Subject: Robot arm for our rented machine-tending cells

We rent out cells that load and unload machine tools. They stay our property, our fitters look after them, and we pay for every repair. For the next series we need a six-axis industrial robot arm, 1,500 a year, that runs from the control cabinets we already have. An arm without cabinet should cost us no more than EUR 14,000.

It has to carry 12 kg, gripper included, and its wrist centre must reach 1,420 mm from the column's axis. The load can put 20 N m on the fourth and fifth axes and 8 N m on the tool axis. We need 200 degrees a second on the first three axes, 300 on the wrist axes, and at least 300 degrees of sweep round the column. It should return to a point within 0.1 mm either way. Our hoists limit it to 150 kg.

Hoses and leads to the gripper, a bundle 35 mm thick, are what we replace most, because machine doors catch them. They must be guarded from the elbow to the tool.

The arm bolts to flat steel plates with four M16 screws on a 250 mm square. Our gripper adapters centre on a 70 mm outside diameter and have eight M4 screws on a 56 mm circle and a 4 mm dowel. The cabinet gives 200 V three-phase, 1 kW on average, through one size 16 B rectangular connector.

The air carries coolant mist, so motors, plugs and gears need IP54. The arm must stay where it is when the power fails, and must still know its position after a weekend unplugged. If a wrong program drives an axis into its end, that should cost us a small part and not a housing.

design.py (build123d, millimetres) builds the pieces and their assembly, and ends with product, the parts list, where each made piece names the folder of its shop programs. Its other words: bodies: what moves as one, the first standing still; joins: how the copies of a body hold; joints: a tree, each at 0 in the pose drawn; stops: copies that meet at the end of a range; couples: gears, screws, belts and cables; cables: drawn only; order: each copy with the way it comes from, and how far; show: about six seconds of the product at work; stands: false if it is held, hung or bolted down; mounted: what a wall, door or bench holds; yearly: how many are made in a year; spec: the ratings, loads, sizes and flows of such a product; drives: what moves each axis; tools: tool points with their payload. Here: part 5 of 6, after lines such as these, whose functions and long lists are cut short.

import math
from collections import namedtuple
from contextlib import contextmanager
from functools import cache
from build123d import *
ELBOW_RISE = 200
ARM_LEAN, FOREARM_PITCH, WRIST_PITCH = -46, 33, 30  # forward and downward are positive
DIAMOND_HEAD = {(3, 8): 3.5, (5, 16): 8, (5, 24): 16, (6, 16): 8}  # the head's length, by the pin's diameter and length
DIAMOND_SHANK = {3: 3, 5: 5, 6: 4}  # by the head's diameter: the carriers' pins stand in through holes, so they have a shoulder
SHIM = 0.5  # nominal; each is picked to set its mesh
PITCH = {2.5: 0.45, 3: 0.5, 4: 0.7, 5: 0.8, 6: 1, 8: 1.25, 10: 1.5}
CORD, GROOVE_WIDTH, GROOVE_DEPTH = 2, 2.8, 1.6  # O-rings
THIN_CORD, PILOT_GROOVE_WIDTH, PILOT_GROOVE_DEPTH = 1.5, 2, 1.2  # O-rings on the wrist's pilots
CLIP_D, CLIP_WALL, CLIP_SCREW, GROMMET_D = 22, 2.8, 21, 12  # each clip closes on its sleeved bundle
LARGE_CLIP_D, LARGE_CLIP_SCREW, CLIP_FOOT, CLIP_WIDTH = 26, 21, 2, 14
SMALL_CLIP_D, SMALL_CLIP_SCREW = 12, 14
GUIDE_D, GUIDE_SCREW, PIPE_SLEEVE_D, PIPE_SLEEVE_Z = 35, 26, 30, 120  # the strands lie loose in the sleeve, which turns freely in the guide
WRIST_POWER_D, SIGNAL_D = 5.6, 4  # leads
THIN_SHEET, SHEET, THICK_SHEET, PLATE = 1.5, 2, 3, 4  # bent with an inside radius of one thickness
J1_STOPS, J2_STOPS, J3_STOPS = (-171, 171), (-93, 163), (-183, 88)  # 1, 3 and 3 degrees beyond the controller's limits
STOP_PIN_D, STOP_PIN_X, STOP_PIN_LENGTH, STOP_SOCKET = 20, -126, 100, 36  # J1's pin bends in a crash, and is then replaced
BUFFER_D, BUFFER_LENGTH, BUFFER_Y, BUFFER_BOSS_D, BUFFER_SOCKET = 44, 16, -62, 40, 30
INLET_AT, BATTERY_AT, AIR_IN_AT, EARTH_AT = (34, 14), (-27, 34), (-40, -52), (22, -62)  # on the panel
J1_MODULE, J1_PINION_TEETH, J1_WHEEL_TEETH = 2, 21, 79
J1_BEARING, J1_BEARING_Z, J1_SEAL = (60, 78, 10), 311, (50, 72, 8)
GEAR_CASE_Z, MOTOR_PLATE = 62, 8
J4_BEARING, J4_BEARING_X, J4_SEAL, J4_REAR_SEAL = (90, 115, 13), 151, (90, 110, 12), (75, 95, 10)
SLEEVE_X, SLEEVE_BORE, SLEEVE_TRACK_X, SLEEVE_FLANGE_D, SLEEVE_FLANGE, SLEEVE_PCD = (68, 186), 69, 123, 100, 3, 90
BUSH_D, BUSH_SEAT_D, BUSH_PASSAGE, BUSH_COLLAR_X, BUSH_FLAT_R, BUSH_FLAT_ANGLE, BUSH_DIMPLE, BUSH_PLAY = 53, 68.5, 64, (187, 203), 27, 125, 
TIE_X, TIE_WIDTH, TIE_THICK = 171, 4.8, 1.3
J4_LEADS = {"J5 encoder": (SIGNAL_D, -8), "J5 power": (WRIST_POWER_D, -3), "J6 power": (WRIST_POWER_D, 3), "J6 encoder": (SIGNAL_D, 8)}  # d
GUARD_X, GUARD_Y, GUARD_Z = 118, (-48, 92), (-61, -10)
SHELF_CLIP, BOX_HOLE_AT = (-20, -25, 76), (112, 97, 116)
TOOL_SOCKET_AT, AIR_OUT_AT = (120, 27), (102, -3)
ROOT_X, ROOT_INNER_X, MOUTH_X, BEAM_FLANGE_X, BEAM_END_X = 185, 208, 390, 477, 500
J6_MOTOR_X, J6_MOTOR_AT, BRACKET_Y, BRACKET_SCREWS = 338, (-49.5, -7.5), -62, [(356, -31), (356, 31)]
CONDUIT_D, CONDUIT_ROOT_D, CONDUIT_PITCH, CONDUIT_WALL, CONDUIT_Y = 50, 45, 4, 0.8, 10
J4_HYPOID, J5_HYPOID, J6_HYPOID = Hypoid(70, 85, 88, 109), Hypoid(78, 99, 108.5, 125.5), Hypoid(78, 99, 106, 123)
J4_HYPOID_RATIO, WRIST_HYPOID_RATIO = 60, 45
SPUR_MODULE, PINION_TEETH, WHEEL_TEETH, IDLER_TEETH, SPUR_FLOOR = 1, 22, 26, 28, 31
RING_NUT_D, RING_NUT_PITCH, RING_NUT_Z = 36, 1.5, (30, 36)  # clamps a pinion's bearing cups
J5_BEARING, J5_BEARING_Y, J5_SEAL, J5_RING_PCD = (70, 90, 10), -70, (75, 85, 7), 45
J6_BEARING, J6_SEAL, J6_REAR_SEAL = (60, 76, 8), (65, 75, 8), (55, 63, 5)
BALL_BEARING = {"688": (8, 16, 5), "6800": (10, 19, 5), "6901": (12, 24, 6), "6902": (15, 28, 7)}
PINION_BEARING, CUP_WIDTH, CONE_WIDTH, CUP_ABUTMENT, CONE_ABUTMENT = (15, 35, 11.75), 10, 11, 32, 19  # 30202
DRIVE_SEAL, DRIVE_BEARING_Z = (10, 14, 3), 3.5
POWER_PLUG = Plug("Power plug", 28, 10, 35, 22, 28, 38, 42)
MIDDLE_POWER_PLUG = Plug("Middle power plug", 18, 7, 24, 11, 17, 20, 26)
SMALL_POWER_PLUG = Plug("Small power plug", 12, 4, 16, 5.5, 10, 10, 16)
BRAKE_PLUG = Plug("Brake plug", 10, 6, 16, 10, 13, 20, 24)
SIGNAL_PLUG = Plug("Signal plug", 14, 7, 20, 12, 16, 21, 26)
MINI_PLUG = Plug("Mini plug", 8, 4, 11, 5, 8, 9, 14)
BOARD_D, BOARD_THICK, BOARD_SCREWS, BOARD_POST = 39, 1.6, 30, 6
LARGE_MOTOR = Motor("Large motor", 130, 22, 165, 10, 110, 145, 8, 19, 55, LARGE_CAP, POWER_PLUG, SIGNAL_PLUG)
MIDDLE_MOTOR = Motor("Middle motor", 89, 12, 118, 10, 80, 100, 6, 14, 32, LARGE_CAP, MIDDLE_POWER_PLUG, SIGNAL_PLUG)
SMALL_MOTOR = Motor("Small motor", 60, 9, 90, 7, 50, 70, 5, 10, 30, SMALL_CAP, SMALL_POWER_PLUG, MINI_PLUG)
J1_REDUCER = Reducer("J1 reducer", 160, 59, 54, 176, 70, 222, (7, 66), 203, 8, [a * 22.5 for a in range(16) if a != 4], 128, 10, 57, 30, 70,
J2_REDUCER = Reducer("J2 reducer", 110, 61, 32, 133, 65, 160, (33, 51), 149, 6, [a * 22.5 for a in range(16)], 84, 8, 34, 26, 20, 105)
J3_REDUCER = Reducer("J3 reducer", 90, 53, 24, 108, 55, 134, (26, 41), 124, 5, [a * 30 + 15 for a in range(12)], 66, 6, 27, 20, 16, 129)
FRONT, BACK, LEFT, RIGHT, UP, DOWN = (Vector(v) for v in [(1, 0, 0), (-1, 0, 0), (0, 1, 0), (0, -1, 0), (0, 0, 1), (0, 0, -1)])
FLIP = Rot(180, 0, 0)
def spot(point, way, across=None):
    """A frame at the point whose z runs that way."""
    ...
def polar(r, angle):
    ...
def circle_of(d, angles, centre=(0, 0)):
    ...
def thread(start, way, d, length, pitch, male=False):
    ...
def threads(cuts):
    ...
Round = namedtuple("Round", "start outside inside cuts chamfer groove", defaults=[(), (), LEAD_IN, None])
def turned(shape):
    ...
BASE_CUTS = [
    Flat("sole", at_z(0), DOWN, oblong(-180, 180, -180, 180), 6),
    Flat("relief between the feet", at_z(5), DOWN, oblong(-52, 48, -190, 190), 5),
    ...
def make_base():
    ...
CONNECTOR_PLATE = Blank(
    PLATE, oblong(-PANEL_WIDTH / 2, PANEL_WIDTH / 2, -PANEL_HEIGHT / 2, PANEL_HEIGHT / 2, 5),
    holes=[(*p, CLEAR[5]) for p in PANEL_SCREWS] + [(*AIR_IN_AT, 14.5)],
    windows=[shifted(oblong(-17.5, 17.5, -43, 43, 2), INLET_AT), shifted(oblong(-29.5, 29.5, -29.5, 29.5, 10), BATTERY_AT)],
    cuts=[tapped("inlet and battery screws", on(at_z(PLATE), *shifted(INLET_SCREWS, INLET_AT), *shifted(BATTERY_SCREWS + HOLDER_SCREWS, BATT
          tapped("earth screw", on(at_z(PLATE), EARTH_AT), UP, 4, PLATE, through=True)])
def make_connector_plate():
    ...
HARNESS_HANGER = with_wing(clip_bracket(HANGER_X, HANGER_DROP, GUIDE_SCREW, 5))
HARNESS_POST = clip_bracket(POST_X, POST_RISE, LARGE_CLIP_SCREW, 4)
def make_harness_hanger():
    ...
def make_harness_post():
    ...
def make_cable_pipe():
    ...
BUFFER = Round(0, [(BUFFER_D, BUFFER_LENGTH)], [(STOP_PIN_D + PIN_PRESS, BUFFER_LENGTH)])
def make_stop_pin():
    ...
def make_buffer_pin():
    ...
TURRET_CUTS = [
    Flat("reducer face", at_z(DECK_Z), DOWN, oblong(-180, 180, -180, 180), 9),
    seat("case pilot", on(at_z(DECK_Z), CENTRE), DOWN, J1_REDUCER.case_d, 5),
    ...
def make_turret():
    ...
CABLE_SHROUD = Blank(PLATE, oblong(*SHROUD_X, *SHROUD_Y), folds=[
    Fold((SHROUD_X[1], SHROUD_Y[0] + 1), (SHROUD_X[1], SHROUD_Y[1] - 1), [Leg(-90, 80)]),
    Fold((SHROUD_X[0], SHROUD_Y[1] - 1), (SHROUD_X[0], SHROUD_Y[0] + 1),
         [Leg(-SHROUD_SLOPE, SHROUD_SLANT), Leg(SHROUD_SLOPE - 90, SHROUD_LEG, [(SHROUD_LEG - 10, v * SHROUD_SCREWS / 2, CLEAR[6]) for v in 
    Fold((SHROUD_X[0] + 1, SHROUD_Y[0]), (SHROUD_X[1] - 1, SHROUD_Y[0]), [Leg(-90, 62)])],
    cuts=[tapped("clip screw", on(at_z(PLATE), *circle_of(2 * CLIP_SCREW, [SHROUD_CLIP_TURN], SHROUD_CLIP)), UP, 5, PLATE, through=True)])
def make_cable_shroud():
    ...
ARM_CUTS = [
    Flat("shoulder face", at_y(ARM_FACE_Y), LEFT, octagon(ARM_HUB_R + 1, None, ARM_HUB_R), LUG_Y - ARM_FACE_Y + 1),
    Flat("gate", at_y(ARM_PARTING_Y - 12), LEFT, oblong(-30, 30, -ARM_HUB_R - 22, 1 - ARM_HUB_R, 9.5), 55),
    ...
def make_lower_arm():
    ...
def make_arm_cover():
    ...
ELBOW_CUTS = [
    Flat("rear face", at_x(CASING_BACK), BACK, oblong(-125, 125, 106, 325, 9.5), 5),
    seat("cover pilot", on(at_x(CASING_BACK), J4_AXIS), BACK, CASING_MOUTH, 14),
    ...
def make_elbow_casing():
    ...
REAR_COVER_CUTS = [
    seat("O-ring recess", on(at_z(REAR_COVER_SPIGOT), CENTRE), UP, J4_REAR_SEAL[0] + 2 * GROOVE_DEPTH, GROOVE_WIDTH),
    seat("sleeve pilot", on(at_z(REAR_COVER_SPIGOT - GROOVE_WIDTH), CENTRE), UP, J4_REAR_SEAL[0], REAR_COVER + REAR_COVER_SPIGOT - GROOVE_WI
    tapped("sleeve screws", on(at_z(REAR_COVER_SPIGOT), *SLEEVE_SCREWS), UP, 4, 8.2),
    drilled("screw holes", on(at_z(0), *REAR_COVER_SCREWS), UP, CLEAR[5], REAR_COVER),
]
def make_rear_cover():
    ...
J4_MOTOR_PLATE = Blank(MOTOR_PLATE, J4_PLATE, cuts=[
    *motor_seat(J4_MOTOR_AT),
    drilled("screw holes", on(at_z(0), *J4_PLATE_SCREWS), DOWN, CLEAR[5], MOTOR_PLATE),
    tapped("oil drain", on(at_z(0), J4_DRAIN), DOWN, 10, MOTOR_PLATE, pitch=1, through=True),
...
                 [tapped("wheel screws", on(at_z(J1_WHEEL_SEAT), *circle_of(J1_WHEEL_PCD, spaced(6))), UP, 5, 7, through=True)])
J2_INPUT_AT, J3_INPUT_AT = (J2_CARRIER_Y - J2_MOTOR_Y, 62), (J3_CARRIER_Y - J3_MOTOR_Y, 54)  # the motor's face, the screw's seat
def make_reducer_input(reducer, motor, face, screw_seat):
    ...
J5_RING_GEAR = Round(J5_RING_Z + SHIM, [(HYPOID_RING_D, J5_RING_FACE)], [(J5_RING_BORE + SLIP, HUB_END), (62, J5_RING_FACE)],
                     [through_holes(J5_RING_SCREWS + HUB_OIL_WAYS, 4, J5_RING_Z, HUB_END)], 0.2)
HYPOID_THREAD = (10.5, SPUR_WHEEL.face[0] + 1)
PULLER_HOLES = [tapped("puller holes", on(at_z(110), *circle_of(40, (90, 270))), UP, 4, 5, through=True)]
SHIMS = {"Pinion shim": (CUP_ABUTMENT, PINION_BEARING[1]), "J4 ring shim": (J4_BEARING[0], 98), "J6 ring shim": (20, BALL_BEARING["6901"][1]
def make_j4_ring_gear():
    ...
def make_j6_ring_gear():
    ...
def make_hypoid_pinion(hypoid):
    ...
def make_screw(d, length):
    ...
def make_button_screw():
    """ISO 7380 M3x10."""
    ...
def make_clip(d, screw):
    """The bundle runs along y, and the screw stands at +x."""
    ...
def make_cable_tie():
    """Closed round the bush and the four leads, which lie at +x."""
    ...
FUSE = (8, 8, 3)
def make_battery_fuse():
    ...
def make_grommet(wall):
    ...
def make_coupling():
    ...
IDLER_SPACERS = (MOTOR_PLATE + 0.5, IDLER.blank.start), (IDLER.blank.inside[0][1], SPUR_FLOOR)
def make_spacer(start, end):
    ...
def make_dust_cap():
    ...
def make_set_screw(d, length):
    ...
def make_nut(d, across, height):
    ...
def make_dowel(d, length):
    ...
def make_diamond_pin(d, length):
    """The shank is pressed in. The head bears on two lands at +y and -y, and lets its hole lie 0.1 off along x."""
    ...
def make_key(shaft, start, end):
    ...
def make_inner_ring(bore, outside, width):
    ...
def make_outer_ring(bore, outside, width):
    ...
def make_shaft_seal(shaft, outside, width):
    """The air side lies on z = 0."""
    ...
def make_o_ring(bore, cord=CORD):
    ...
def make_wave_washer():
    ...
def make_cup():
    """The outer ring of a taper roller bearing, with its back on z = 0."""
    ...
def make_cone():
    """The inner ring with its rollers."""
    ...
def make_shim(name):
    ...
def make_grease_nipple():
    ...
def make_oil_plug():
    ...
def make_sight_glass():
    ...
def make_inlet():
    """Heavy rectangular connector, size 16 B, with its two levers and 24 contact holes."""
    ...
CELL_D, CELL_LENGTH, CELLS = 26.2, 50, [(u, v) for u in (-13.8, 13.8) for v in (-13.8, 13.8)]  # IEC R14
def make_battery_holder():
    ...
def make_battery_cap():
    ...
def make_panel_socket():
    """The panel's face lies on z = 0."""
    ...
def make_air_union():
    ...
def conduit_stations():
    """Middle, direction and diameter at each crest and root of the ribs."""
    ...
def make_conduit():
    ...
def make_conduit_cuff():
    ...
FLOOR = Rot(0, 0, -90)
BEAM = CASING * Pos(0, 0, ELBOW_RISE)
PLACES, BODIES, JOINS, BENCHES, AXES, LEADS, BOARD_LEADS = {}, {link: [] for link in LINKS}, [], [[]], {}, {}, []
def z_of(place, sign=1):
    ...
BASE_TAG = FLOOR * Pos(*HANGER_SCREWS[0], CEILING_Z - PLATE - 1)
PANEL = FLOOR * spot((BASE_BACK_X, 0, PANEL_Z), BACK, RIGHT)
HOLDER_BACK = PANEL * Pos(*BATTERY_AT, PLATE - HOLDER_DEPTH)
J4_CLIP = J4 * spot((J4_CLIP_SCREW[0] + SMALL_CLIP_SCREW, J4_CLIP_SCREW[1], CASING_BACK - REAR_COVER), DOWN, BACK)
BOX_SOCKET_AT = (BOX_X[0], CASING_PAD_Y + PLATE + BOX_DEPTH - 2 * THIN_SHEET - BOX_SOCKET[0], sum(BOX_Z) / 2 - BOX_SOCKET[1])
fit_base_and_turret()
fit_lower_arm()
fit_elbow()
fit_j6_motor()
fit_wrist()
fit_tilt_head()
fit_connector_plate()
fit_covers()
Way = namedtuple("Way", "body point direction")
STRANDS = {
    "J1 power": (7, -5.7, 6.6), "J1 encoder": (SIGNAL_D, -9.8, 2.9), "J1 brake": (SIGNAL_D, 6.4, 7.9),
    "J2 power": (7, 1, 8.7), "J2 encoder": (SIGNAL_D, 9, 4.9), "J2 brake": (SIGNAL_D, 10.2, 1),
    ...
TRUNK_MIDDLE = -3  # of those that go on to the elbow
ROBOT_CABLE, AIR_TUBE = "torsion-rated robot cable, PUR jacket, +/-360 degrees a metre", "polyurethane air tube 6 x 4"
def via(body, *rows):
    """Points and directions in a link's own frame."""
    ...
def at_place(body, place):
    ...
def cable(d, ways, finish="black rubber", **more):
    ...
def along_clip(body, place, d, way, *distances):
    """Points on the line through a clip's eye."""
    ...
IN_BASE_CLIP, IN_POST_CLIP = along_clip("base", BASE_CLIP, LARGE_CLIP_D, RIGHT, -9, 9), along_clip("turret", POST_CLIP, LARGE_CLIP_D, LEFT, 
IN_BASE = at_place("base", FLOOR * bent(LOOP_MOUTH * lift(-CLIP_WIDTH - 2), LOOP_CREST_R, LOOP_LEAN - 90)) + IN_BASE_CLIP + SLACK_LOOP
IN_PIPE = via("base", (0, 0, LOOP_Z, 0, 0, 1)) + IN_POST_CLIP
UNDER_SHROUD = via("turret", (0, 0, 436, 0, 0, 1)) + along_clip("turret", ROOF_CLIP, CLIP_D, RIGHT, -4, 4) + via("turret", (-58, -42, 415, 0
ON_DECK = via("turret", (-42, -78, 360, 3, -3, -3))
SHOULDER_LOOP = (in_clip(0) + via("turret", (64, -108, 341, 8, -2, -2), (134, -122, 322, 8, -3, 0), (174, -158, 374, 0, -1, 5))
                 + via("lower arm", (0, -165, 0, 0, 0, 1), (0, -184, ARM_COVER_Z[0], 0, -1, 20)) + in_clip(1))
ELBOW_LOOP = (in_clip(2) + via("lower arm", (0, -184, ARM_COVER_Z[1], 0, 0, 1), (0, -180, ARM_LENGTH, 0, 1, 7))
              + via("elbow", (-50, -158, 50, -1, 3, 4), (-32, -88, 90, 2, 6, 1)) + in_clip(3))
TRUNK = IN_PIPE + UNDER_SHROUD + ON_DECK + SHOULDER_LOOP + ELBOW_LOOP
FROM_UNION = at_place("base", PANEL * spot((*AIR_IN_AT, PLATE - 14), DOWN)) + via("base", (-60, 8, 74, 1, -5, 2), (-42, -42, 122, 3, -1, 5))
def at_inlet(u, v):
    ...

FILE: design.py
def beside(bundle, u, v, middle=0):
    """A strand's way along the bundle, from J1's axis onward or back."""
    across, ways = FLOOR.x_axis.direction, []
    for k, (before, (body, point, direction)) in enumerate(zip(IN_PIPE[:1] + bundle, bundle)):
        mean = (before.direction + direction).normalized()
        across -= mean * (2 * across.dot(mean))
        ways.append(Way(body, point + across * u + direction.cross(across) * (v - middle * (k >= len(IN_PIPE))), direction))
    return ways


def strand(name, trunk, branch, finish="black rubber"):
    """From the inlet along the trunk, side by side with the others, then on its own to its plug."""
    d, u, v = STRANDS[name]
    start, kind = (FROM_UNION, AIR_TUBE) if name == "air" else (at_inlet(-1.2 * v, 8 - 2.5 * u), ROBOT_CABLE)
    ways = beside(IN_BASE[::-1], u, v)[::-1] + beside(trunk, u, v, TRUNK_MIDDLE)
    cable(d, start + ways + branch + (at_place(*LEADS[name]) if name in LEADS else []), finish, bought=kind)


def to_j2(y, z):
    """In the open, between the two motors."""
    return via("turret", (28, y + 10, z + 42, 6, 1, 0), (52, y + 17, z + 24, 3, 1, -5), (76, y + 24, z + 3, 6, 3, -3))


def over_shelf(x, y):
    return via("elbow", (x - 26, 36, 91, 1, 4, 0), (x - 6, y, 72, 1, 0, -4))


def through_j4(name):
    """From the clip on the rear cover, in a greased bow of four arcs round the bush, to the tie; J4's 190 degrees either way draw the bow out to a helix."""
    d, aside = J4_LEADS[name]
    r, bend, sweep, bow = (BUSH_D + SLEEVE_BORE) / 4, 25, 86, []
    place = Pos(SLEEVE_X[0], 0)
    for hand in (1, 1, -1, -1, -1, -1, 1, 1):
        (x, arc, _), (ahead, round_about, _) = (place * Pos(0, aside)).position, place.x_axis.direction
        angle = BUSH_FLAT_ANGLE + math.degrees(arc / r)
        bow.append((x, *polar(r, angle), ahead, *polar(round_about, angle + 90)))
        place = place * Pos(0, -hand * bend) * Rot(0, 0, -hand * sweep / 2) * Pos(0, hand * bend)
    heights = [(TIE_X, math.sqrt(((BUSH_D + d) / 2) ** 2 - aside**2)), *[(x, BUSH_FLAT_R + d / 2 + 0.5) for x in (BUSH_COLLAR_X[0] - 2, ROOT_INNER_X)]]
    tied = [(x, *circle_of(2 * aside, [BUSH_FLAT_ANGLE + 90], polar(height, BUSH_FLAT_ANGLE))[0], 1, 0, 0) for x, height in heights]
    nested = math.copysign((SMALL_CLIP_D - d) / 2, aside)
    u, v = (nested, 0) if d == WRIST_POWER_D else (0, -nested)
    return (via("elbow", (14 - v, 12, 104 - u, 3, 0, 1), (52 - v, -30, 124 - u, 1, -3, 2)) + along_clip("elbow", J4_CLIP * Pos(u, 0, v), SMALL_CLIP_D, LEFT, -6, 2)
            + via("elbow", (46, -37 - 0.5 * aside, ELBOW_RISE + 16 - 0.9 * aside, 0, 3, 2), *[(x, y, z + ELBOW_RISE, *along) for x, y, z, *along in bow[:4]])
            + via("forearm", *bow[4:], *tied))


def through_bracket(rise):
    y, z = BRACKET_CABLE_HOLE
    return via("forearm", (280, -20, z + rise, 6, -1, 0), (J6_MOTOR_X, y, z + rise, 1, 0, 0), (J6_MOTOR_X + MOTOR_PLATE, y, z + rise, 1, 0, 0))


strand("J1 power", IN_PIPE, via("turret", (-48, 24, 402, -4, 2, 1), (-88, 66, 412, -2, 4, 1)))
strand("J1 encoder", IN_PIPE, via("turret", (-50, 14, 420, -3, 2, 3), (-82, 50, 480, -1, 2, 6)))
strand("J1 brake", IN_PIPE, via("turret", (-35, 28, 425, -4, 2, 3), (-76, 62, 436, -2, 4, -1)))
strand("J2 power", IN_PIPE, to_j2(0, 355) + via("turret", (112, 42, 349, 3, 2, 0)))
strand("J2 encoder", IN_PIPE, to_j2(6, 361) + via("turret", (96, 80, 358, 0, 1, 0), (96, 140, 360, 0, 1, 0)))
strand("J2 brake", IN_PIPE, to_j2(-1, 363))
strand("J3 power", TRUNK, via("elbow", (-48, 12, 84, -3, 3, -2), (-62, 36, 48, 0, 1, -2)))
strand("J3 encoder", TRUNK, via("elbow", (-48, 24, 84, -3, 3, -2), (-58, 70, 44, 0, 3, -2)))
strand("J4 power", TRUNK, over_shelf(22, 84) + via("elbow", (44, 76, 48, 3, -1, -2), (54, 69, 20, 1, -1, -6)))
strand("J4 encoder", TRUNK, over_shelf(16, 90) + via("elbow", (42, 85, 47, 3, -1, -2), (51, 77, -15, 0, -1, -6)))
strand("air", TRUNK, over_shelf(31, 85) + via("elbow", (62, 73, 40, 5, -2, -1), (100, 62, 18, 1, 0, -4), (AIR_OUT_AT[0], GUARD_Y[1] + PLATE - 14, AIR_OUT_AT[1], 0, 1, 0)), "blue plastic")
strand("tool", TRUNK, over_shelf(40, 84) + via("elbow", (66, 81, 48, 6, -1, -1), (104, 67, 33, 4, 0, -2), (TOOL_SOCKET_AT[0], GUARD_Y[1] + PLATE - 10, TOOL_SOCKET_AT[1], 0, 1, 0)))
strand("camera", TRUNK, via("elbow", (25, 45, 104, 5, 4, 1), (90, 70, 114, 1, 0, 0), (*BOX_HOLE_AT, 0, 1, 0), (BOX_SOCKET_AT[0] + 10, *BOX_SOCKET_AT[1:], -1, 0, 0)))
strand("J6 encoder", TRUNK, through_j4("J6 encoder"))
strand("J6 power", TRUNK, through_j4("J6 power"))
strand("J5 encoder", TRUNK, through_j4("J5 encoder") + through_bracket(-3))
strand("J5 power", TRUNK, through_j4("J5 power") + through_bracket(2) + via("forearm", (368, -38.5, 28, 6, -1, -2), (392, -45, 22, 8, 0, -1)))
for d, loop in ((LARGE_CLIP_D, IN_BASE_CLIP), (LARGE_CLIP_D, IN_POST_CLIP), (CLIP_D, UNDER_SHROUD + ON_DECK + SHOULDER_LOOP), (CLIP_D, ELBOW_LOOP)):
    cable(d, loop, "grey fabric")
cable(PIPE_SLEEVE_D, via("turret", (0, 0, PIPE_SLEEVE_Z, 0, 0, 1)) + IN_POST_CLIP[:1], "grey fabric")  # greased; it hangs from the post's clip, and its lower end is free
cable(38, SHOULDER_LOOP[2:5], "grey fabric")  # the padded wrap under the shoulder
cable(3, at_inlet(0, -38) + at_place("base", PANEL * spot((EARTH_AT[0], EARTH_AT[1] + 20, -20), RIGHT)) + at_place("base", PANEL * Pos(EARTH_AT[0], EARTH_AT[1] + 5, -1)), "green rubber")
cable(3, at_place("base", PANEL * Pos(EARTH_AT[0] + 5, EARTH_AT[1], -2) * FLIP) + via("base", (-75, -24, 85, 1, 0, 4), (-36, -20, 160, 2, 0, 3), (16, -25, 182, 1, 0, 0))
      + at_place("base", BASE_TAG * spot((0, -5, -0.5), Vector(1, 2, 1).normalized())), "green rubber")
# The cells' minus runs straight to the inlet, their plus through the fuse.
for start, finish in (((0, -18, 0), "black rubber"), ((2, 0, -FUSE[2]), "red rubber")):
    cable(2, at_inlet(-12, 36 + start[1] / 2) + at_place("base", HOLDER_BACK * spot((25, start[1], -24), BACK)) + at_place("base", HOLDER_BACK * Pos(start)), finish)
cable(2, [way for place in (spot((-2, 0, -FUSE[2]), DOWN), spot((-2, 12, -14), LEFT), spot((-2, 24, 0), UP)) for way in at_place("base", HOLDER_BACK * place)], "red rubber")
for body, place, motor in BOARD_LEADS:
    top = motor.length + motor.plate
    cable(2, at_place(body, place * spot((BOARD_D / 2 - 2, 0, top + BOARD_POST - 1.5), FRONT)) + at_place(body, place * spot((motor.size / 2 + 1, 0, motor_sockets(motor)[1][1]), FRONT)), "grey rubber")
cable(CONDUIT_D - 1, at_place("forearm", BEAM * spot(*conduit_stations()[0][-1][:2])) + at_place("tilt", BEAM * spot(*conduit_stations()[1][0][:2])), "black plastic")

# ================================================================ pieces
YELLOW, GREY, BLACK_STEEL, STEEL = "#f2c511 paint", "#55554f paint", "blackened steel", "ground steel"
RED = "#c8202c"
# Base and turret are GJS-500-7, for the blows on their stops.
CAST, IRON, BAR, SHEET_STEEL = "aluminium A356", "ductile iron", "aluminium 6061-T6", "mild steel S235"
SHAFT_STEEL, GEAR_STEEL, TOUGH_STEEL, HARD_STEEL = "steel C45", "case-hardening steel 16MnCr5", "alloy steel 42CrMo4", "wear steel 450 HB"

MADE = {
    "Base": (IRON, GREY, BASE_CUTS), "Connector plate": (SHEET_STEEL, GREY, CONNECTOR_PLATE.cuts),
    "Cable pipe": (SHAFT_STEEL, BLACK_STEEL, []), "Stop pin": (TOUGH_STEEL, BLACK_STEEL, []), "Harness hanger": (SHEET_STEEL, "zinc steel", HARNESS_HANGER.cuts),
    "Turret": (IRON, YELLOW, TURRET_CUTS), "Cable shroud": (SHEET_STEEL, YELLOW, CABLE_SHROUD.cuts),
    "J1 pinion": (GEAR_STEEL, STEEL, J1_PINION.blank.cuts), "J1 wheel": (GEAR_STEEL, STEEL, []),
    "Lower arm": (CAST, YELLOW, ARM_CUTS), "Arm cover": (SHEET_STEEL, YELLOW, []),
    "Elbow casing": (CAST, YELLOW, ELBOW_CUTS), "Rear cover": (BAR, "#33302c paint", REAR_COVER_CUTS),
    "J4 motor plate": (BAR, "black paint", J4_MOTOR_PLATE.cuts), "J4 spindle": (SHAFT_STEEL, BLACK_STEEL, []),
    "J4 sleeve": (SHAFT_STEEL, BLACK_STEEL, []), "J4 bearing ring": (SHAFT_STEEL, BLACK_STEEL, []),
    "Motor guard": (SHEET_STEEL, YELLOW, []), "Guard panel": (SHEET_STEEL, YELLOW, []),
    "Box plate": (SHEET_STEEL, YELLOW, BOX_PLATE.cuts), "Junction box": (SHEET_STEEL, YELLOW, []),
    "Forearm": (CAST, YELLOW, FOREARM_CUTS), "Side cover": (CAST, YELLOW, []), "Trough cover": (SHEET_STEEL, YELLOW, []),
    "J6 motor bracket": (BAR, "aluminium", BRACKET_CUTS), "Drive shaft": (SHAFT_STEEL, STEEL, []),
    "Wrist motor plate": (BAR, YELLOW, WRIST_MOTOR_PLATE.cuts), "Wrist gearbox": (CAST, YELLOW, GEARBOX_CUTS),
    "Wrist cover": (CAST, YELLOW, WRIST_COVER_CUTS), "Tilt housing": (CAST, YELLOW, TILT_CUTS),
    "Tilt hub": (SHAFT_STEEL, YELLOW, TILT_HUB.cuts), "Cross shaft": (SHAFT_STEEL, "steel", []),
    "Ring nut": (SHAFT_STEEL, "steel", []), "Motor pinion": (GEAR_STEEL, STEEL, MOTOR_PINION.blank.cuts),
    "Spur wheel": (GEAR_STEEL, STEEL, []), "Idler": (GEAR_STEEL, STEEL, []), "Mitre gear": (HARD_STEEL, STEEL, MITRE_CUTS),
    "J6 housing": (SHAFT_STEEL, BLACK_STEEL, J6_HOUSING.cuts), "J6 cap": (SHAFT_STEEL, BLACK_STEEL, []),
    "Tool flange": (SHAFT_STEEL, BLACK_STEEL, TOOL_FLANGE.cuts), "Clamp ring": (SHAFT_STEEL, BLACK_STEEL, []),
    "Wear ring": ("PTFE", "white plastic", []), "Conduit bush": (BAR, "dark grey anodised aluminium", []),
    "Encoder cap": ("PBT-GF30", f"{RED} plastic", []), "Small encoder cap": ("PBT-GF30", f"{RED} plastic", []),
    "Encoder board": ("FR4", "green plastic", []),
    "Buffer pin": (TOUGH_STEEL, BLACK_STEEL, []), "J5 bearing ring": (SHAFT_STEEL, YELLOW, []),
    **{f"{size} {ring} spacer": (SHAFT_STEEL, "steel", []) for size in ("Short", "Long") for ring in ("cup", "cone")},
    "Mitre shim": ("stainless spring steel 301", "stainless steel", []), "J3 screw ring": (TOUGH_STEEL, BLACK_STEEL, []), "Harness post": (SHEET_STEEL, "zinc steel", HARNESS_POST.cuts),
    "J5 ring shim": ("stainless spring steel 301", "stainless steel", []),
}
PIECES = {name: {"folder": name.lower().replace(" ", "_"), "material": material, "finish": finish, "threads": threads(cuts)} for name, (material, finish, cuts) in MADE.items()}
PIECES["Ring nut"]["threads"] = [thread((0, 0, RING_NUT_Z[0]), UP, RING_NUT_D, RING_NUT_Z[1] - RING_NUT_Z[0], RING_NUT_PITCH, male=True)]


def bought(piece, name, material, finish, grams=None, **more):
    PIECES[piece] = {"bought": name, "material": material, "finish": finish, **({"grams": grams} if grams else {}), **more}


def socket_threads(motor, sockets):
    return [thread((motor.size / 2 + plug.grip, 0, z), BACK, plug.thread, plug.grip, 1, male=True) for plug, z in sockets]


# Rated and peak torque in N m; grams of frame, stator, rotor, brake, end plate and one bearing
MOTOR_RATINGS = [(LARGE_MOTOR, "2.5 kW 4000 rpm", 8, 32, (2300, 3300, 1700, 1900, 350, 80)),
                 (MIDDLE_MOTOR, "1 kW 5000 rpm", 2.5, 8.8, (800, 1300, 620, 480, 180, 40)),
                 (SMALL_MOTOR, "400 W 6000 rpm", 1.2, 3.8, (260, 480, 220, 150, 60, 12))]
for motor, power, rated, peak, (frame_g, stator_g, rotor_g, brake_g, plate_g, bearing_g) in MOTOR_RATINGS:
    unit = f"AC servo motor 200 V {power}, {rated} N m, IP67, with shaft oil seal and 90 V spring-applied brake"
    sockets = motor_sockets(motor)
    bought(f"{motor.name} frame", unit, "aluminium", "black paint", frame_g, threads=threads(frame_taps(motor)) + socket_threads(motor, sockets[::2]))
    bought(f"{motor.name} stator", unit, "steel", "copper", stator_g)
    bought(f"{motor.name} rotor", unit, "steel", STEEL, rotor_g, threads=threads(rotor_taps(motor)))
    bought(f"{motor.name} brake", unit, "steel", "zinc steel", brake_g)
    bought(f"{motor.name} end plate", unit, "aluminium", f"{RED} paint", plate_g, threads=threads(end_plate_taps(motor)) + socket_threads(motor, sockets[1:2]))
    bought(f"{motor.name} bearing", unit, "bearing steel", STEEL, bearing_g)
    bought(f"{motor.name} seal", unit, "rubber NBR", "black rubber")
# The harness is drawn through the cable pipe before the plugs' elbow shells are closed.
for plug, rating, grams in ((POWER_PLUG, "4 poles 250 V 46 A", 130), (MIDDLE_POWER_PLUG, "6 poles 250 V 20 A", 45), (SMALL_POWER_PLUG, "6 poles 250 V 9 A", 12),
                            (BRAKE_PLUG, "2 poles 125 V 3 A", 20), (SIGNAL_PLUG, "6 poles 30 V 1 A", 35), (MINI_PLUG, "6 poles 30 V 1 A", 6)):
    bought(plug.name, f"keyed plug M{plug.thread}x1 with a split elbow shell, sold with the servo motor, {rating} peak", "PA6", "black plastic", grams, threads=[thread((0, 0, 0), UP, plug.thread, plug.grip + 0.5, 1)])
# Torque in N m for full life at 15 rpm and at 5 rpm, and for starts and stops
REDUCER_RATINGS = {"J1 reducer": (490, 681, 1225), "J2 reducer": (412, 573, 1029), "J3 reducer": (245, 341, 612)}
for reducer, grams in ((J1_REDUCER, (6600, 4700, 170, 880, 130, 650, 70)), (J2_REDUCER, (2500, 2700, 120, 400, 140, 210)), (J3_REDUCER, (1300, 1500, 100, 270, 100, 110))):
    rating = "hollow, " * (reducer is J1_REDUCER) + "{} N m at 15 rpm, {} at 5 rpm, {} peak".format(*REDUCER_RATINGS[reducer.name])
    taps = {"carrier": carrier_taps(reducer), "case": CASE_CUTS[reducer.name], "input": J1_INPUT.cuts * (reducer is J1_REDUCER)}
    for part, mass in zip(("case", "carrier", "bearing", "disc", "crank", "input", "pilot bearing"), grams):
        bought(f"{reducer.name} {part}", f"two-stage cycloidal reducer {reducer.ratio}:1, {rating}", "steel", BLACK_STEEL if part in ("case", "carrier") else STEEL, mass,
               threads=threads(taps.get(part, [])))
for axis, ratio, grams in (("J4", J4_HYPOID_RATIO, 1250), ("J5", WRIST_HYPOID_RATIO, 170), ("J6", WRIST_HYPOID_RATIO, 320)):
    unit = f"hypoid reducer set {ratio}:1 for {axis}, ring and pinion lapped as a pair"
    bought(f"{axis} ring gear", unit, "steel", STEEL, grams, threads=threads(PULLER_HOLES * (axis == "J6")))
    bought(f"{axis} hypoid pinion", unit, "steel", STEEL, 135, threads=[thread((0, 0, HYPOID_THREAD[0]), UP, 10, HYPOID_THREAD[1] - HYPOID_THREAD[0], PITCH[10], male=True)])
for piece, kind, size, grams in (("J1 input bearing", "thin section bearing", J1_BEARING, 105), ("J4 bearing", "crossed roller bearing SX011818,", J4_BEARING, 400),
                                 ("J5 bearing", "crossed roller bearing SX011814,", J5_BEARING, 190), ("J6 bearing", "crossed roller bearing CRBS608,", J6_BEARING, 95),
                                 ("Pinion bearing", "taper roller bearing 30202,", PINION_BEARING, 50)):
    for ring, share in (("inner", 0.4), ("outer", 0.6)):
        bought(f"{piece} {ring} ring", "{} {} x {} x {}".format(kind, *size), "bearing steel", STEEL, round(grams * share))
for piece, size in (("Pipe seal", J1_SEAL), ("J4 front seal", J4_SEAL), ("J4 rear seal", J4_REAR_SEAL), ("J5 seal", J5_SEAL), ("J6 front seal", J6_SEAL), ("J6 rear seal", J6_REAR_SEAL),
                    ("Drive shaft seal", DRIVE_SEAL)):
    bought(piece, "rotary shaft seal {} x {} x {}, type A, nbr".format(*size), "rubber NBR", "black rubber")
for piece, size in SHIMS.items():
    bought(piece, "shim ring {} x {} x {}, picked from a set in steps of 0.05".format(*size, SHIM), "steel", "steel")
bought("Wave washer", "wave spring washer for bearing 6001, 27.6 x 23 x 0.3, 40 N", "spring steel", "steel", flexible=True)
bought("Cable tie", "cable tie 4.8 x 250, nylon, 220 N", "PA6", "black plastic", flexible=True)
bought("Buffer", f"polyurethane buffer bush {STOP_PIN_D} x {BUFFER_D} x {BUFFER_LENGTH}, 95 Shore A", "TPU", "black rubber")
bought("Grease nipple", "grease nipple DIN 71412 A, M6", "steel", "zinc steel", threads=[thread((0, 0, 0), DOWN, 6, 5, PITCH[6], male=True)])
bought("Coupling", "backlash-free jaw coupling 20 x 30 with clamp hubs, bores 10, 2.8 N m", "aluminium", "aluminium", 19)
for piece, (start, end) in zip(("Long spacer", "Short spacer"), IDLER_SPACERS):
    bought(piece, f"spacer sleeve 8 x 10 x {end - start:g}", "steel", "steel")
for d, length in DIAMOND_HEAD:
    bought(f"Diamond pin {d}x{length}", f"diamond locating pin {d} x {length}, hardened and ground, press-fit shank {DIAMOND_SHANK[d]} p6", "steel", STEEL)
bought("Key 5x25", "parallel key DIN6885 A 5 x 5 x 25", "steel C45", "steel")
bought("Key 3x10", "parallel key DIN6885 A 3 x 3 x 10", "steel C45", "steel")
bought("Oil plug", "screw plug M10x1 with captive sealing ring, hexagon socket 5", "steel", BLACK_STEEL, 7, threads=[thread((0, 0, 0), DOWN, 10, 8, 1, male=True)])
bought("Sight glass", "oil sight glass M16x1.5 with its gasket", "aluminium", "aluminium", 12, threads=[thread((0, 0, 0), DOWN, 16, 8, 1.5, male=True)])
bought("Inlet", "heavy rectangular connector size 16 B, bulkhead housing with four modules: twice 3 x 40 A + 4 x 10 A, 20 x 16 A, and 42 signal pins", "aluminium", "grey paint", 380)
bought("Panel socket", "circular panel socket M20x1, 24 V", "PA6", "black plastic", 30, threads=[thread((0, 0, 0), DOWN, 20, 10, 1, male=True)])
for piece, wall in (("Grommet", PLATE), ("Long grommet", MOTOR_PLATE)):
    bought(piece, f"rubber grommet for a {GROMMET_D} mm hole in a {wall} mm wall", "rubber", "black rubber")
bought("Dust cap", "dust cap for the panel socket", "HDPE", "#2a7fd4 plastic", 1)
bought("Clip", f"P-clip {CLIP_D} mm with long legs, band 12 wide, rubber-lined steel, M5", "steel", "zinc steel", 13)
bought("Large clip", f"P-clip {LARGE_CLIP_D} mm, band 12 wide, rubber-lined steel, M4", "steel", "zinc steel", 14)
bought("Harness guide", f"P-clip {GUIDE_D} mm, band 12 wide with flared edges, nylon-coated steel, M5", "steel", "black plastic", 16)
bought("Small clip", f"P-clip {SMALL_CLIP_D} mm, band 12 wide, rubber-lined steel, M5", "steel", "zinc steel", 7)
bought("Battery fuse", "resettable fuse 0.2 A 60 V, radial leads", "ABS", "#d9a520 plastic", 1)
bought("Socket nut", "panel nut M20x1", "brass", "nickel", 5, threads=[thread((0, 0, 0), UP, 20, 3, 1)])
bought("Air union", "bulkhead air union M14x1 for 6 mm tube", "brass", "nickel", 45, threads=[thread((0, 0, 0), DOWN, 14, 9, 1, male=True)])
bought("Union nut", "panel nut M14x1", "brass", "nickel", 3, threads=[thread((0, 0, 0), UP, 14, 3, 1)])
bought("Earth tag", "toothed ring terminal M4", "copper", "tin")
bought("Battery holder", "panel battery holder for four C cells, with sprung contacts", "ABS", "black plastic", 55)
bought("Battery cap", "cap with contacts for the battery holder", "ABS", "black plastic", 22)
bought("Cell", "alkaline C cell 1.5 V", "steel", "nickel", 68)
for piece, grams in (("Conduit", 95), ("Conduit cuff", 15)):
    bought(piece, "corrugated conduit, 50 mm", "PA6", "black plastic", grams, flexible=True)
PIECES["Encoder magnet"] = {"bought": "MAGNET 6x3"}  # magnetised across its diameter
PIECES["Thin nut M10"] = {"bought": "ISO4035 M10"}
PIECES["Button screw"] = {"bought": "ISO7380 M3x10", "finish": BLACK_STEEL}
PIECES["Clamp screw"] = {"bought": "ISO4762 M4x10", "finish": "zinc steel"}
PIECES["Blanking screw"] = {"bought": "ISO4762 M4x8", "finish": "zinc steel"}
STANDARDS = {"Screw": "ISO4762 {}", "Set screw": "ISO4026 {}", "Dowel": "ISO2338 {}", "Bearing": "BEARING {}", "O-ring": f"ORING {{}}x{CORD}", "Thin O-ring": f"ORING {{}}x{THIN_CORD}"}
for piece in PLACES:
    for kind, standard in STANDARDS.items():
        if piece.startswith(kind):
            PIECES[piece] = {"bought": standard.format(piece.removeprefix(kind).split()[0]), **({"finish": BLACK_STEEL} if "crew" in kind else {})}


def copies(name, piece):
    return [place * piece for place in PLACES[name]]


if __name__ == "__main__":
    assembly = Compound(children=[
        *copies("Base", make_base()),  # Base
        *copies("Connector plate", make_connector_plate()),  # Connector plate
        *copies("Cable pipe", make_cable_pipe()),  # Cable pipe
        *copies("Stop pin", make_stop_pin()),  # Stop pin
        *copies("Buffer pin", make_buffer_pin()),  # Buffer pin
        *copies("Harness hanger", make_harness_hanger()),  # Harness hanger
        *copies("Turret", make_turret()),  # Turret
        *copies("Cable shroud", make_cable_shroud()),  # Cable shroud
        *copies("J1 pinion", make_j1_pinion()),  # J1 pinion
        *copies("J1 wheel", make_j1_wheel()),  # J1 wheel
        *copies("Lower arm", make_lower_arm()),  # Lower arm
        *copies("Arm cover", make_arm_cover()),  # Arm cover
        *copies("Elbow casing", make_elbow_casing()),  # Elbow casing
        *copies("Rear cover", make_rear_cover()),  # Rear cover
        *copies("J4 motor plate", make_j4_motor_plate()),  # J4 motor plate
        *copies("J4 spindle", make_j4_spindle()),  # J4 spindle
        *copies("J4 sleeve", make_j4_sleeve()),  # J4 sleeve
        *copies("J4 bearing ring", make_j4_bearing_ring()),  # J4 bearing ring
        *copies("Motor guard", make_motor_guard()),  # Motor guard
        *copies("Guard panel", make_guard_panel()),  # Guard panel
        *copies("Box plate", make_box_plate()),  # Box plate
        *copies("Junction box", make_junction_box()),  # Junction box
        *copies("Forearm", make_forearm()),  # Forearm
        *copies("Side cover", make_side_cover()),  # Side cover
        *copies("Trough cover", make_trough_cover()),  # Trough cover
        *copies("J6 motor bracket", make_j6_motor_bracket()),  # J6 motor bracket
        *copies("Drive shaft", make_drive_shaft()),  # Drive shaft
        *copies("Wrist motor plate", make_wrist_motor_plate()),  # Wrist motor plate
        *copies("Wrist gearbox", make_wrist_gearbox()),  # Wrist gearbox
        *copies("Wrist cover", make_wrist_cover()),  # Wrist cover
        *copies("Tilt housing", make_tilt_housing()),  # Tilt housing
        *copies("Tilt hub", make_tilt_hub()),  # Tilt hub
        *copies("Cross shaft", make_cross_shaft()),  # Cross shaft
        *copies("J5 bearing ring", make_j5_bearing_ring()),  # J5 bearing ring
        *copies("Ring nut", make_ring_nut()),  # Ring nut
        *copies("Short cup spacer", make_cup_spacer(J4_HYPOID)),  # Short cup spacer
        *copies("Short cone spacer", make_cone_spacer(J4_HYPOID)),  # Short cone spacer
        *copies("Long cup spacer", make_cup_spacer(J5_HYPOID)),  # Long cup spacer
        *copies("Long cone spacer", make_cone_spacer(J5_HYPOID)),  # Long cone spacer
        *copies("Motor pinion", make_motor_pinion()),  # Motor pinion
        *copies("Spur wheel", make_spur_wheel()),  # Spur wheel
        *copies("Idler", make_idler()),  # Idler
        *copies("Mitre gear", make_mitre_gear()),  # Mitre gear
        *copies("J6 housing", make_j6_housing()),  # J6 housing
        *copies("J6 cap", make_j6_cap()),  # J6 cap
        *copies("Tool flange", make_tool_flange()),  # Tool flange
        *copies("Clamp ring", make_clamp_ring()),  # Clamp ring
        *copies("Wear ring", make_wear_ring()),  # Wear ring
        *copies("Conduit bush", make_conduit_bush()),  # Conduit bush
        *copies("Mitre shim", make_mitre_shim()),  # Mitre shim
        *copies("J3 screw ring", make_j3_screw_ring()),  # J3 screw ring
        *copies("Harness post", make_harness_post()),  # Harness post
        *copies("Encoder cap", make_encoder_cap()),  # Encoder cap
        *copies("Small encoder cap", make_small_encoder_cap()),  # Small encoder cap
        *copies("Encoder board", make_encoder_board()),  # Encoder board
        *copies("Large motor frame", make_motor_frame(LARGE_MOTOR)),  # Large motor frame
        *copies("Large motor stator", make_motor_stator(LARGE_MOTOR)),  # Large motor stator
        *copies("Large motor rotor", make_motor_rotor(LARGE_MOTOR)),  # Large motor rotor
        *copies("Large motor brake", make_motor_brake(LARGE_MOTOR)),  # Large motor brake
        *copies("Large motor end plate", make_motor_end_plate(LARGE_MOTOR)),  # Large motor end plate
        *copies("Large motor bearing", make_unit_bearing(*journal(LARGE_MOTOR))),  # Large motor bearing
        *copies("Large motor seal", make_shaft_seal(*motor_seal(LARGE_MOTOR))),  # Large motor seal
        *copies("Middle motor frame", make_motor_frame(MIDDLE_MOTOR)),  # Middle motor frame
        *copies("Middle motor stator", make_motor_stator(MIDDLE_MOTOR)),  # Middle motor stator
        *copies("Middle motor rotor", make_motor_rotor(MIDDLE_MOTOR)),  # Middle motor rotor
        *copies("Middle motor brake", make_motor_brake(MIDDLE_MOTOR)),  # Middle motor brake
        *copies("Middle motor end plate", make_motor_end_plate(MIDDLE_MOTOR)),  # Middle motor end plate
        *copies("Middle motor bearing", make_unit_bearing(*journal(MIDDLE_MOTOR))),  # Middle motor bearing
        *copies("Middle motor seal", make_shaft_seal(*motor_seal(MIDDLE_MOTOR))),  # Middle motor seal
        *copies("Small motor frame", make_motor_frame(SMALL_MOTOR)),  # Small motor frame
        *copies("Small motor stator", make_motor_stator(SMALL_MOTOR)),  # Small motor stator
        *copies("Small motor rotor", make_motor_rotor(SMALL_MOTOR)),  # Small motor rotor
        *copies("Small motor brake", make_motor_brake(SMALL_MOTOR)),  # Small motor brake
        *copies("Small motor end plate", make_motor_end_plate(SMALL_MOTOR)),  # Small motor end plate
        *copies("Small motor bearing", make_unit_bearing(*journal(SMALL_MOTOR))),  # Small motor bearing
        *copies("Small motor seal", make_shaft_seal(*motor_seal(SMALL_MOTOR))),  # Small motor seal
        *copies("Power plug", make_plug(POWER_PLUG)),  # Power plug
        *copies("Middle power plug", make_plug(MIDDLE_POWER_PLUG)),  # Middle power plug
        *copies("Small power plug", make_plug(SMALL_POWER_PLUG)),  # Small power plug
        *copies("Brake plug", make_plug(BRAKE_PLUG)),  # Brake plug
        *copies("Signal plug", make_plug(SIGNAL_PLUG)),  # Signal plug
        *copies("Mini plug", make_plug(MINI_PLUG)),  # Mini plug
        *copies("J1 reducer case", make_reducer_case(J1_REDUCER)),  # J1 reducer case
        *copies("J1 reducer carrier", make_reducer_carrier(J1_REDUCER)),  # J1 reducer carrier
        *copies("J1 reducer bearing", make_reducer_bearing(J1_REDUCER)),  # J1 reducer bearing
        *copies("J1 reducer disc", make_reducer_disc(J1_REDUCER)),  # J1 reducer disc
        *copies("J1 reducer crank", make_reducer_crank(J1_REDUCER)),  # J1 reducer crank
        *copies("J1 reducer input", turned(J1_INPUT)),  # J1 reducer input
        *copies("J1 reducer pilot bearing", make_unit_bearing(*J1_BEARING)),  # J1 reducer pilot bearing
        *copies("J2 reducer case", make_reducer_case(J2_REDUCER)),  # J2 reducer case
        *copies("J2 reducer carrier", make_reducer_carrier(J2_REDUCER)),  # J2 reducer carrier
        *copies("J2 reducer bearing", make_reducer_bearing(J2_REDUCER)),  # J2 reducer bearing
        *copies("J2 reducer disc", make_reducer_disc(J2_REDUCER)),  # J2 reducer disc
        *copies("J2 reducer crank", make_reducer_crank(J2_REDUCER)),  # J2 reducer crank
        *copies("J2 reducer input", make_reducer_input(J2_REDUCER, LARGE_MOTOR, *J2_INPUT_AT)),  # J2 reducer input
        *copies("J3 reducer case", make_reducer_case(J3_REDUCER)),  # J3 reducer case
        *copies("J3 reducer carrier", make_reducer_carrier(J3_REDUCER)),  # J3 reducer carrier
        *copies("J3 reducer bearing", make_reducer_bearing(J3_REDUCER)),  # J3 reducer bearing
        *copies("J3 reducer disc", make_reducer_disc(J3_REDUCER)),  # J3 reducer disc
        *copies("J3 reducer crank", make_reducer_crank(J3_REDUCER)),  # J3 reducer crank
        *copies("J3 reducer input", make_reducer_input(J3_REDUCER, MIDDLE_MOTOR, *J3_INPUT_AT)),  # J3 reducer input

        *copies("J4 ring gear", make_j4_ring_gear()),  # J4 ring gear
        *copies("J4 hypoid pinion", make_hypoid_pinion(J4_HYPOID)),  # J4 hypoid pinion
        *copies("J5 ring gear", turned(J5_RING_GEAR)),  # J5 ring gear
        *copies("J5 hypoid pinion", make_hypoid_pinion(J5_HYPOID)),  # J5 hypoid pinion
        *copies("J6 ring gear", make_j6_ring_gear()),  # J6 ring gear
        *copies("J6 hypoid pinion", make_hypoid_pinion(J6_HYPOID)),  # J6 hypoid pinion
        *copies("J1 input bearing inner ring", make_inner_ring(*J1_BEARING)),  # J1 input bearing inner ring
        *copies("J1 input bearing outer ring", make_outer_ring(*J1_BEARING)),  # J1 input bearing outer ring
        *copies("J4 bearing inner ring", make_inner_ring(*J4_BEARING)),  # J4 bearing inner ring
        *copies("J4 bearing outer ring", make_outer_ring(*J4_BEARING)),  # J4 bearing outer ring
        *copies("J5 bearing inner ring", make_inner_ring(*J5_BEARING)),  # J5 bearing inner ring
        *copies("J5 bearing outer ring", make_outer_ring(*J5_BEARING)),  # J5 bearing outer ring
        *copies("J6 bearing inner ring", make_inner_ring(*J6_BEARING)),  # J6 bearing inner ring
        *copies("J6 bearing outer ring", make_outer_ring(*J6_BEARING)),  # J6 bearing outer ring
        *copies("Pinion bearing inner ring", make_cone()),  # Pinion bearing inner ring
        *copies("Pinion bearing outer ring", make_cup()),  # Pinion bearing outer ring
        *copies("Pipe seal", make_shaft_seal(*J1_SEAL)),  # Pipe seal
        *copies("J4 front seal", make_shaft_seal(*J4_SEAL)),  # J4 front seal
        *copies("J4 rear seal", make_shaft_seal(*J4_REAR_SEAL)),  # J4 rear seal
        *copies("J5 seal", make_shaft_seal(*J5_SEAL)),  # J5 seal
        *copies("J6 front seal", make_shaft_seal(*J6_SEAL)),  # J6 front seal
        *copies("J6 rear seal", make_shaft_seal(*J6_REAR_SEAL)),  # J6 rear seal
        *copies("Drive shaft seal", make_shaft_seal(*DRIVE_SEAL)),  # Drive shaft seal
        *copies("Pinion shim", make_shim("Pinion shim")),  # Pinion shim
        *copies("J4 ring shim", make_shim("J4 ring shim")),  # J4 ring shim
        *copies("J5 ring shim", make_j5_ring_shim()),  # J5 ring shim
        *copies("J6 ring shim", make_shim("J6 ring shim")),  # J6 ring shim
        *copies("Wave washer", make_wave_washer()),  # Wave washer
        *copies("Cable tie", make_cable_tie()),  # Cable tie
        *copies("Buffer", turned(BUFFER)),  # Buffer
        *copies("Grease nipple", make_grease_nipple()),  # Grease nipple
        *copies("Coupling", make_coupling()),  # Coupling
        *copies("Long spacer", make_spacer(*IDLER_SPACERS[0])),  # Long spacer
        *copies("Short spacer", make_spacer(*IDLER_SPACERS[1])),  # Short spacer
        *copies("Key 5x25", make_key(*CROSS_KEY)),  # Key 5x25
        *copies("Key 3x10", make_key(*DRIVE_KEY)),  # Key 3x10
        *copies("Oil plug", make_oil_plug()),  # Oil plug
        *copies("Sight glass", make_sight_glass()),  # Sight glass
        *copies("Inlet", make_inlet()),  # Inlet
        *copies("Panel socket", make_panel_socket()),  # Panel socket
        *copies("Grommet", make_grommet(PLATE)),  # Grommet
        *copies("Long grommet", make_grommet(MOTOR_PLATE)),  # Long grommet
        *copies("Dust cap", make_dust_cap()),  # Dust cap
        *copies("Clip", make_clip(CLIP_D, CLIP_SCREW)),  # Clip
        *copies("Large clip", make_clip(LARGE_CLIP_D, LARGE_CLIP_SCREW)),  # Large clip
        *copies("Harness guide", make_clip(GUIDE_D, GUIDE_SCREW)),  # Harness guide
        *copies("Small clip", make_clip(SMALL_CLIP_D, SMALL_CLIP_SCREW)),  # Small clip
        *copies("Battery fuse", make_battery_fuse()),  # Battery fuse
        *copies("Socket nut", make_nut(20, 24, 3)),  # Socket nut
        *copies("Air union", make_air_union()),  # Air union
        *copies("Union nut", make_nut(14, 17, 3)),  # Union nut
        *copies("Earth tag", turned(Round(0, [(9, 1)], [(4.3, 1)], chamfer=0))),  # Earth tag
        *copies("Battery holder", make_battery_holder()),  # Battery holder
        *copies("Battery cap", make_battery_cap()),  # Battery cap
        *copies("Cell", turned(Round(0, [(CELL_D, CELL_LENGTH - 1.5), (7, CELL_LENGTH)]))),  # Cell
        *copies("Conduit", make_conduit()),  # Conduit
        *copies("Conduit cuff", make_conduit_cuff()),  # Conduit cuff
        *copies("Encoder magnet", turned(Round(0, [(6, 3)], chamfer=0))),  # Encoder magnet
        *copies("Thin nut M10", make_nut(10, 16, 5)),  # Thin nut M10
        *copies("Clamp screw", make_screw(4, 10)),  # Clamp screw
        *copies("Blanking screw", make_screw(4, 8)),  # Blanking screw
        *copies("O-ring 177", make_o_ring(177)),  # O-ring 177
        *copies("Button screw", make_button_screw()),  # Button screw
        *copies("Thin O-ring 73", make_o_ring(73, THIN_CORD)),  # Thin O-ring 73
        *copies("Thin O-ring 83", make_o_ring(83, THIN_CORD)),  # Thin O-ring 83
        *copies("Thin O-ring 87", make_o_ring(87, THIN_CORD)),  # Thin O-ring 87
        *copies("O-ring 75", make_o_ring(75)),  # O-ring 75
        *copies("O-ring 58", make_o_ring(58)),  # O-ring 58
        *copies("Screw M5x20", make_screw(5, 20)),  # Screw M5x20
        *copies("Set screw M6x8", make_set_screw(6, 8)),  # Set screw M6x8
        *copies("Set screw M5x16", make_set_screw(5, 16)),  # Set screw M5x16
        *copies("Diamond pin 6x16", make_diamond_pin(6, 16)),  # Diamond pin 6x16
        *copies("Diamond pin 5x16", make_diamond_pin(5, 16)),  # Diamond pin 5x16
        *copies("Diamond pin 5x24", make_diamond_pin(5, 24)),  # Diamond pin 5x24
        *copies("Diamond pin 3x8", make_diamond_pin(3, 8)),  # Diamond pin 3x8
        *copies("O-ring 89", make_o_ring(89)),  # O-ring 89
        *copies("Screw M8x65", make_screw(8, 65)),  # Screw M8x65
        *copies("Screw M10x35", make_screw(10, 35)),  # Screw M10x35
        *copies("Screw M4x12", make_screw(4, 12)),  # Screw M4x12
        *copies("Screw M4x6", make_screw(4, 6)),  # Screw M4x6
        *copies("O-ring 111", make_o_ring(111)),  # O-ring 111
        *copies("Screw M2.5x6", make_screw(2.5, 6)),  # Screw M2.5x6
        *copies("Screw M3x8", make_screw(3, 8)),  # Screw M3x8
        *copies("Set screw M4x8", make_set_screw(4, 8)),  # Set screw M4x8
        *copies("Screw M8x35", make_screw(8, 35)),  # Screw M8x35
        *copies("O-ring 134", make_o_ring(134)),  # O-ring 134
        *copies("O-ring 101", make_o_ring(101)),  # O-ring 101
        *copies("Screw M6x35", make_screw(6, 35)),  # Screw M6x35
        *copies("O-ring 109", make_o_ring(109)),  # O-ring 109
        *copies("O-ring 81", make_o_ring(81)),  # O-ring 81
        *copies("Screw M8x25", make_screw(8, 25)),  # Screw M8x25
        *copies("Screw M6x40", make_screw(6, 40)),  # Screw M6x40
        *copies("Screw M5x16", make_screw(5, 16)),  # Screw M5x16
        *copies("Screw M5x70", make_screw(5, 70)),  # Screw M5x70
        *copies("Screw M5x6", make_screw(5, 6)),  # Screw M5x6
        *copies("Dowel 5x16", make_dowel(5, 16)),  # Dowel 5x16
        *copies("O-ring 51", make_o_ring(51)),  # O-ring 51
        *copies("Set screw M4x4", make_set_screw(4, 4)),  # Set screw M4x4
        *copies("Screw M6x25", make_screw(6, 25)),  # Screw M6x25
        *copies("Screw M4x55", make_screw(4, 55)),  # Screw M4x55
        *copies("Bearing 6902 inner ring", make_inner_ring(*BALL_BEARING["6902"])),  # Bearing 6902 inner ring
        *copies("Bearing 6902 outer ring", make_outer_ring(*BALL_BEARING["6902"])),  # Bearing 6902 outer ring
        *copies("Dowel 3x8", make_dowel(3, 8)),  # Dowel 3x8
        *copies("Bearing 6901 inner ring", make_inner_ring(*BALL_BEARING["6901"])),  # Bearing 6901 inner ring
        *copies("Bearing 6901 outer ring", make_outer_ring(*BALL_BEARING["6901"])),  # Bearing 6901 outer ring
        *copies("Screw M3x12", make_screw(3, 12)),  # Screw M3x12
        *copies("Screw M2.5x16", make_screw(2.5, 16)),  # Screw M2.5x16
        *copies("Dowel 4x14", make_dowel(4, 14)),  # Dowel 4x14
        *copies("Screw M4x16", make_screw(4, 16)),  # Screw M4x16
        *copies("Screw M4x20", make_screw(4, 20)),  # Screw M4x20
        *copies("Dowel 8x32", make_dowel(8, 32)),  # Dowel 8x32
        *copies("Bearing 688 inner ring", make_inner_ring(*BALL_BEARING["688"])),  # Bearing 688 inner ring
        *copies("Bearing 688 outer ring", make_outer_ring(*BALL_BEARING["688"])),  # Bearing 688 outer ring
        *copies("Dowel 5x24", make_dowel(5, 24)),  # Dowel 5x24
        *copies("Bearing 6800 inner ring", make_inner_ring(*BALL_BEARING["6800"])),  # Bearing 6800 inner ring
        *copies("Bearing 6800 outer ring", make_outer_ring(*BALL_BEARING["6800"])),  # Bearing 6800 outer ring
        *copies("Screw M5x30", make_screw(5, 30)),  # Screw M5x30
        *copies("Screw M4x10", make_screw(4, 10)),  # Screw M4x10
        *copies("Screw M5x12", make_screw(5, 12)),  # Screw M5x12
        *copies("Screw M5x10", make_screw(5, 10)),  # Screw M5x10
        *copies("Screw M4x8", make_screw(4, 8)),  # Screw M4x8
        *copies("Screw M6x12", make_screw(6, 12)),  # Screw M6x12
    ])


def hinge(name, on_body, moves, place, sign=1, **more):
    return {"name": name, "type": "hinge", "on": on_body, "moves": moves, "at": list(place.position), "axis": list(z_of(place, sign)), **more}


def couple(follows, drive, ratio, follower, driver, **more):
    return {"follows": follows, "drive": drive, "ratio": ratio, "between": [follower, driver], **more}


def drive(joint, motor, number, ratio, efficiency, limits, speed, **more):
    """Torque at the joint from the motor and its gearing, held to the rated and peak limits of gears and bearings."""
    torques = next(row[2:4] for row in MOTOR_RATINGS if row[0] is motor)
    rated, peak = (min(round(torque * ratio * efficiency), limit) for torque, limit in zip(torques, limits))
    return {"joint": joint, "by": [f"{motor.name} stator-{number}", f"{motor.name} rotor-{number}"], "rated": rated, "peak": peak, "speed": speed, "brake": True, **more}


SPUR_RATIO, J1_SPUR_RATIO = WHEEL_TEETH / PINION_TEETH, J1_WHEEL_TEETH / J1_PINION_TEETH
ELBOW_BEND = FOREARM_PITCH - ARM_LEAN
J1_RANGE, J2_RANGE, J3_RANGE = ([stop - drawn for stop in stops] for stops, drawn in ((J1_STOPS, 0), (J2_STOPS, ARM_LEAN), (J3_STOPS, ELBOW_BEND)))


def pose(turn, lean, pitch, roll, wrist, spin):
    """Joint values for the arm's lean, the forearm's pitch below the horizon and the wrist's bend."""
    return {"J1": turn, "J2": lean - ARM_LEAN, "J3": pitch - lean - ELBOW_BEND, "J4": roll, "J5": wrist - WRIST_PITCH, "J6": spin}


product = {
    "name": "Six-axis industrial robot, 12 kg, 1420 mm",
    "yearly": 1500,
    "pieces": PIECES,
    "bodies": BODIES,
    # Seals, dowels and their lips are drawn as fitted, without the oversize that holds them
    # Screws are of class 12.9. They and the pinions' nuts are set with threadlocker, which also seals the threads that reach the oil; it is not listed
    # The wrist's four round joints have O-rings. Covers and motor plates of the two oil baths lie on anaerobic flange sealant, the encoder caps and the forearm's side cover on silicone; neither is drawn
    "joins": JOINS,
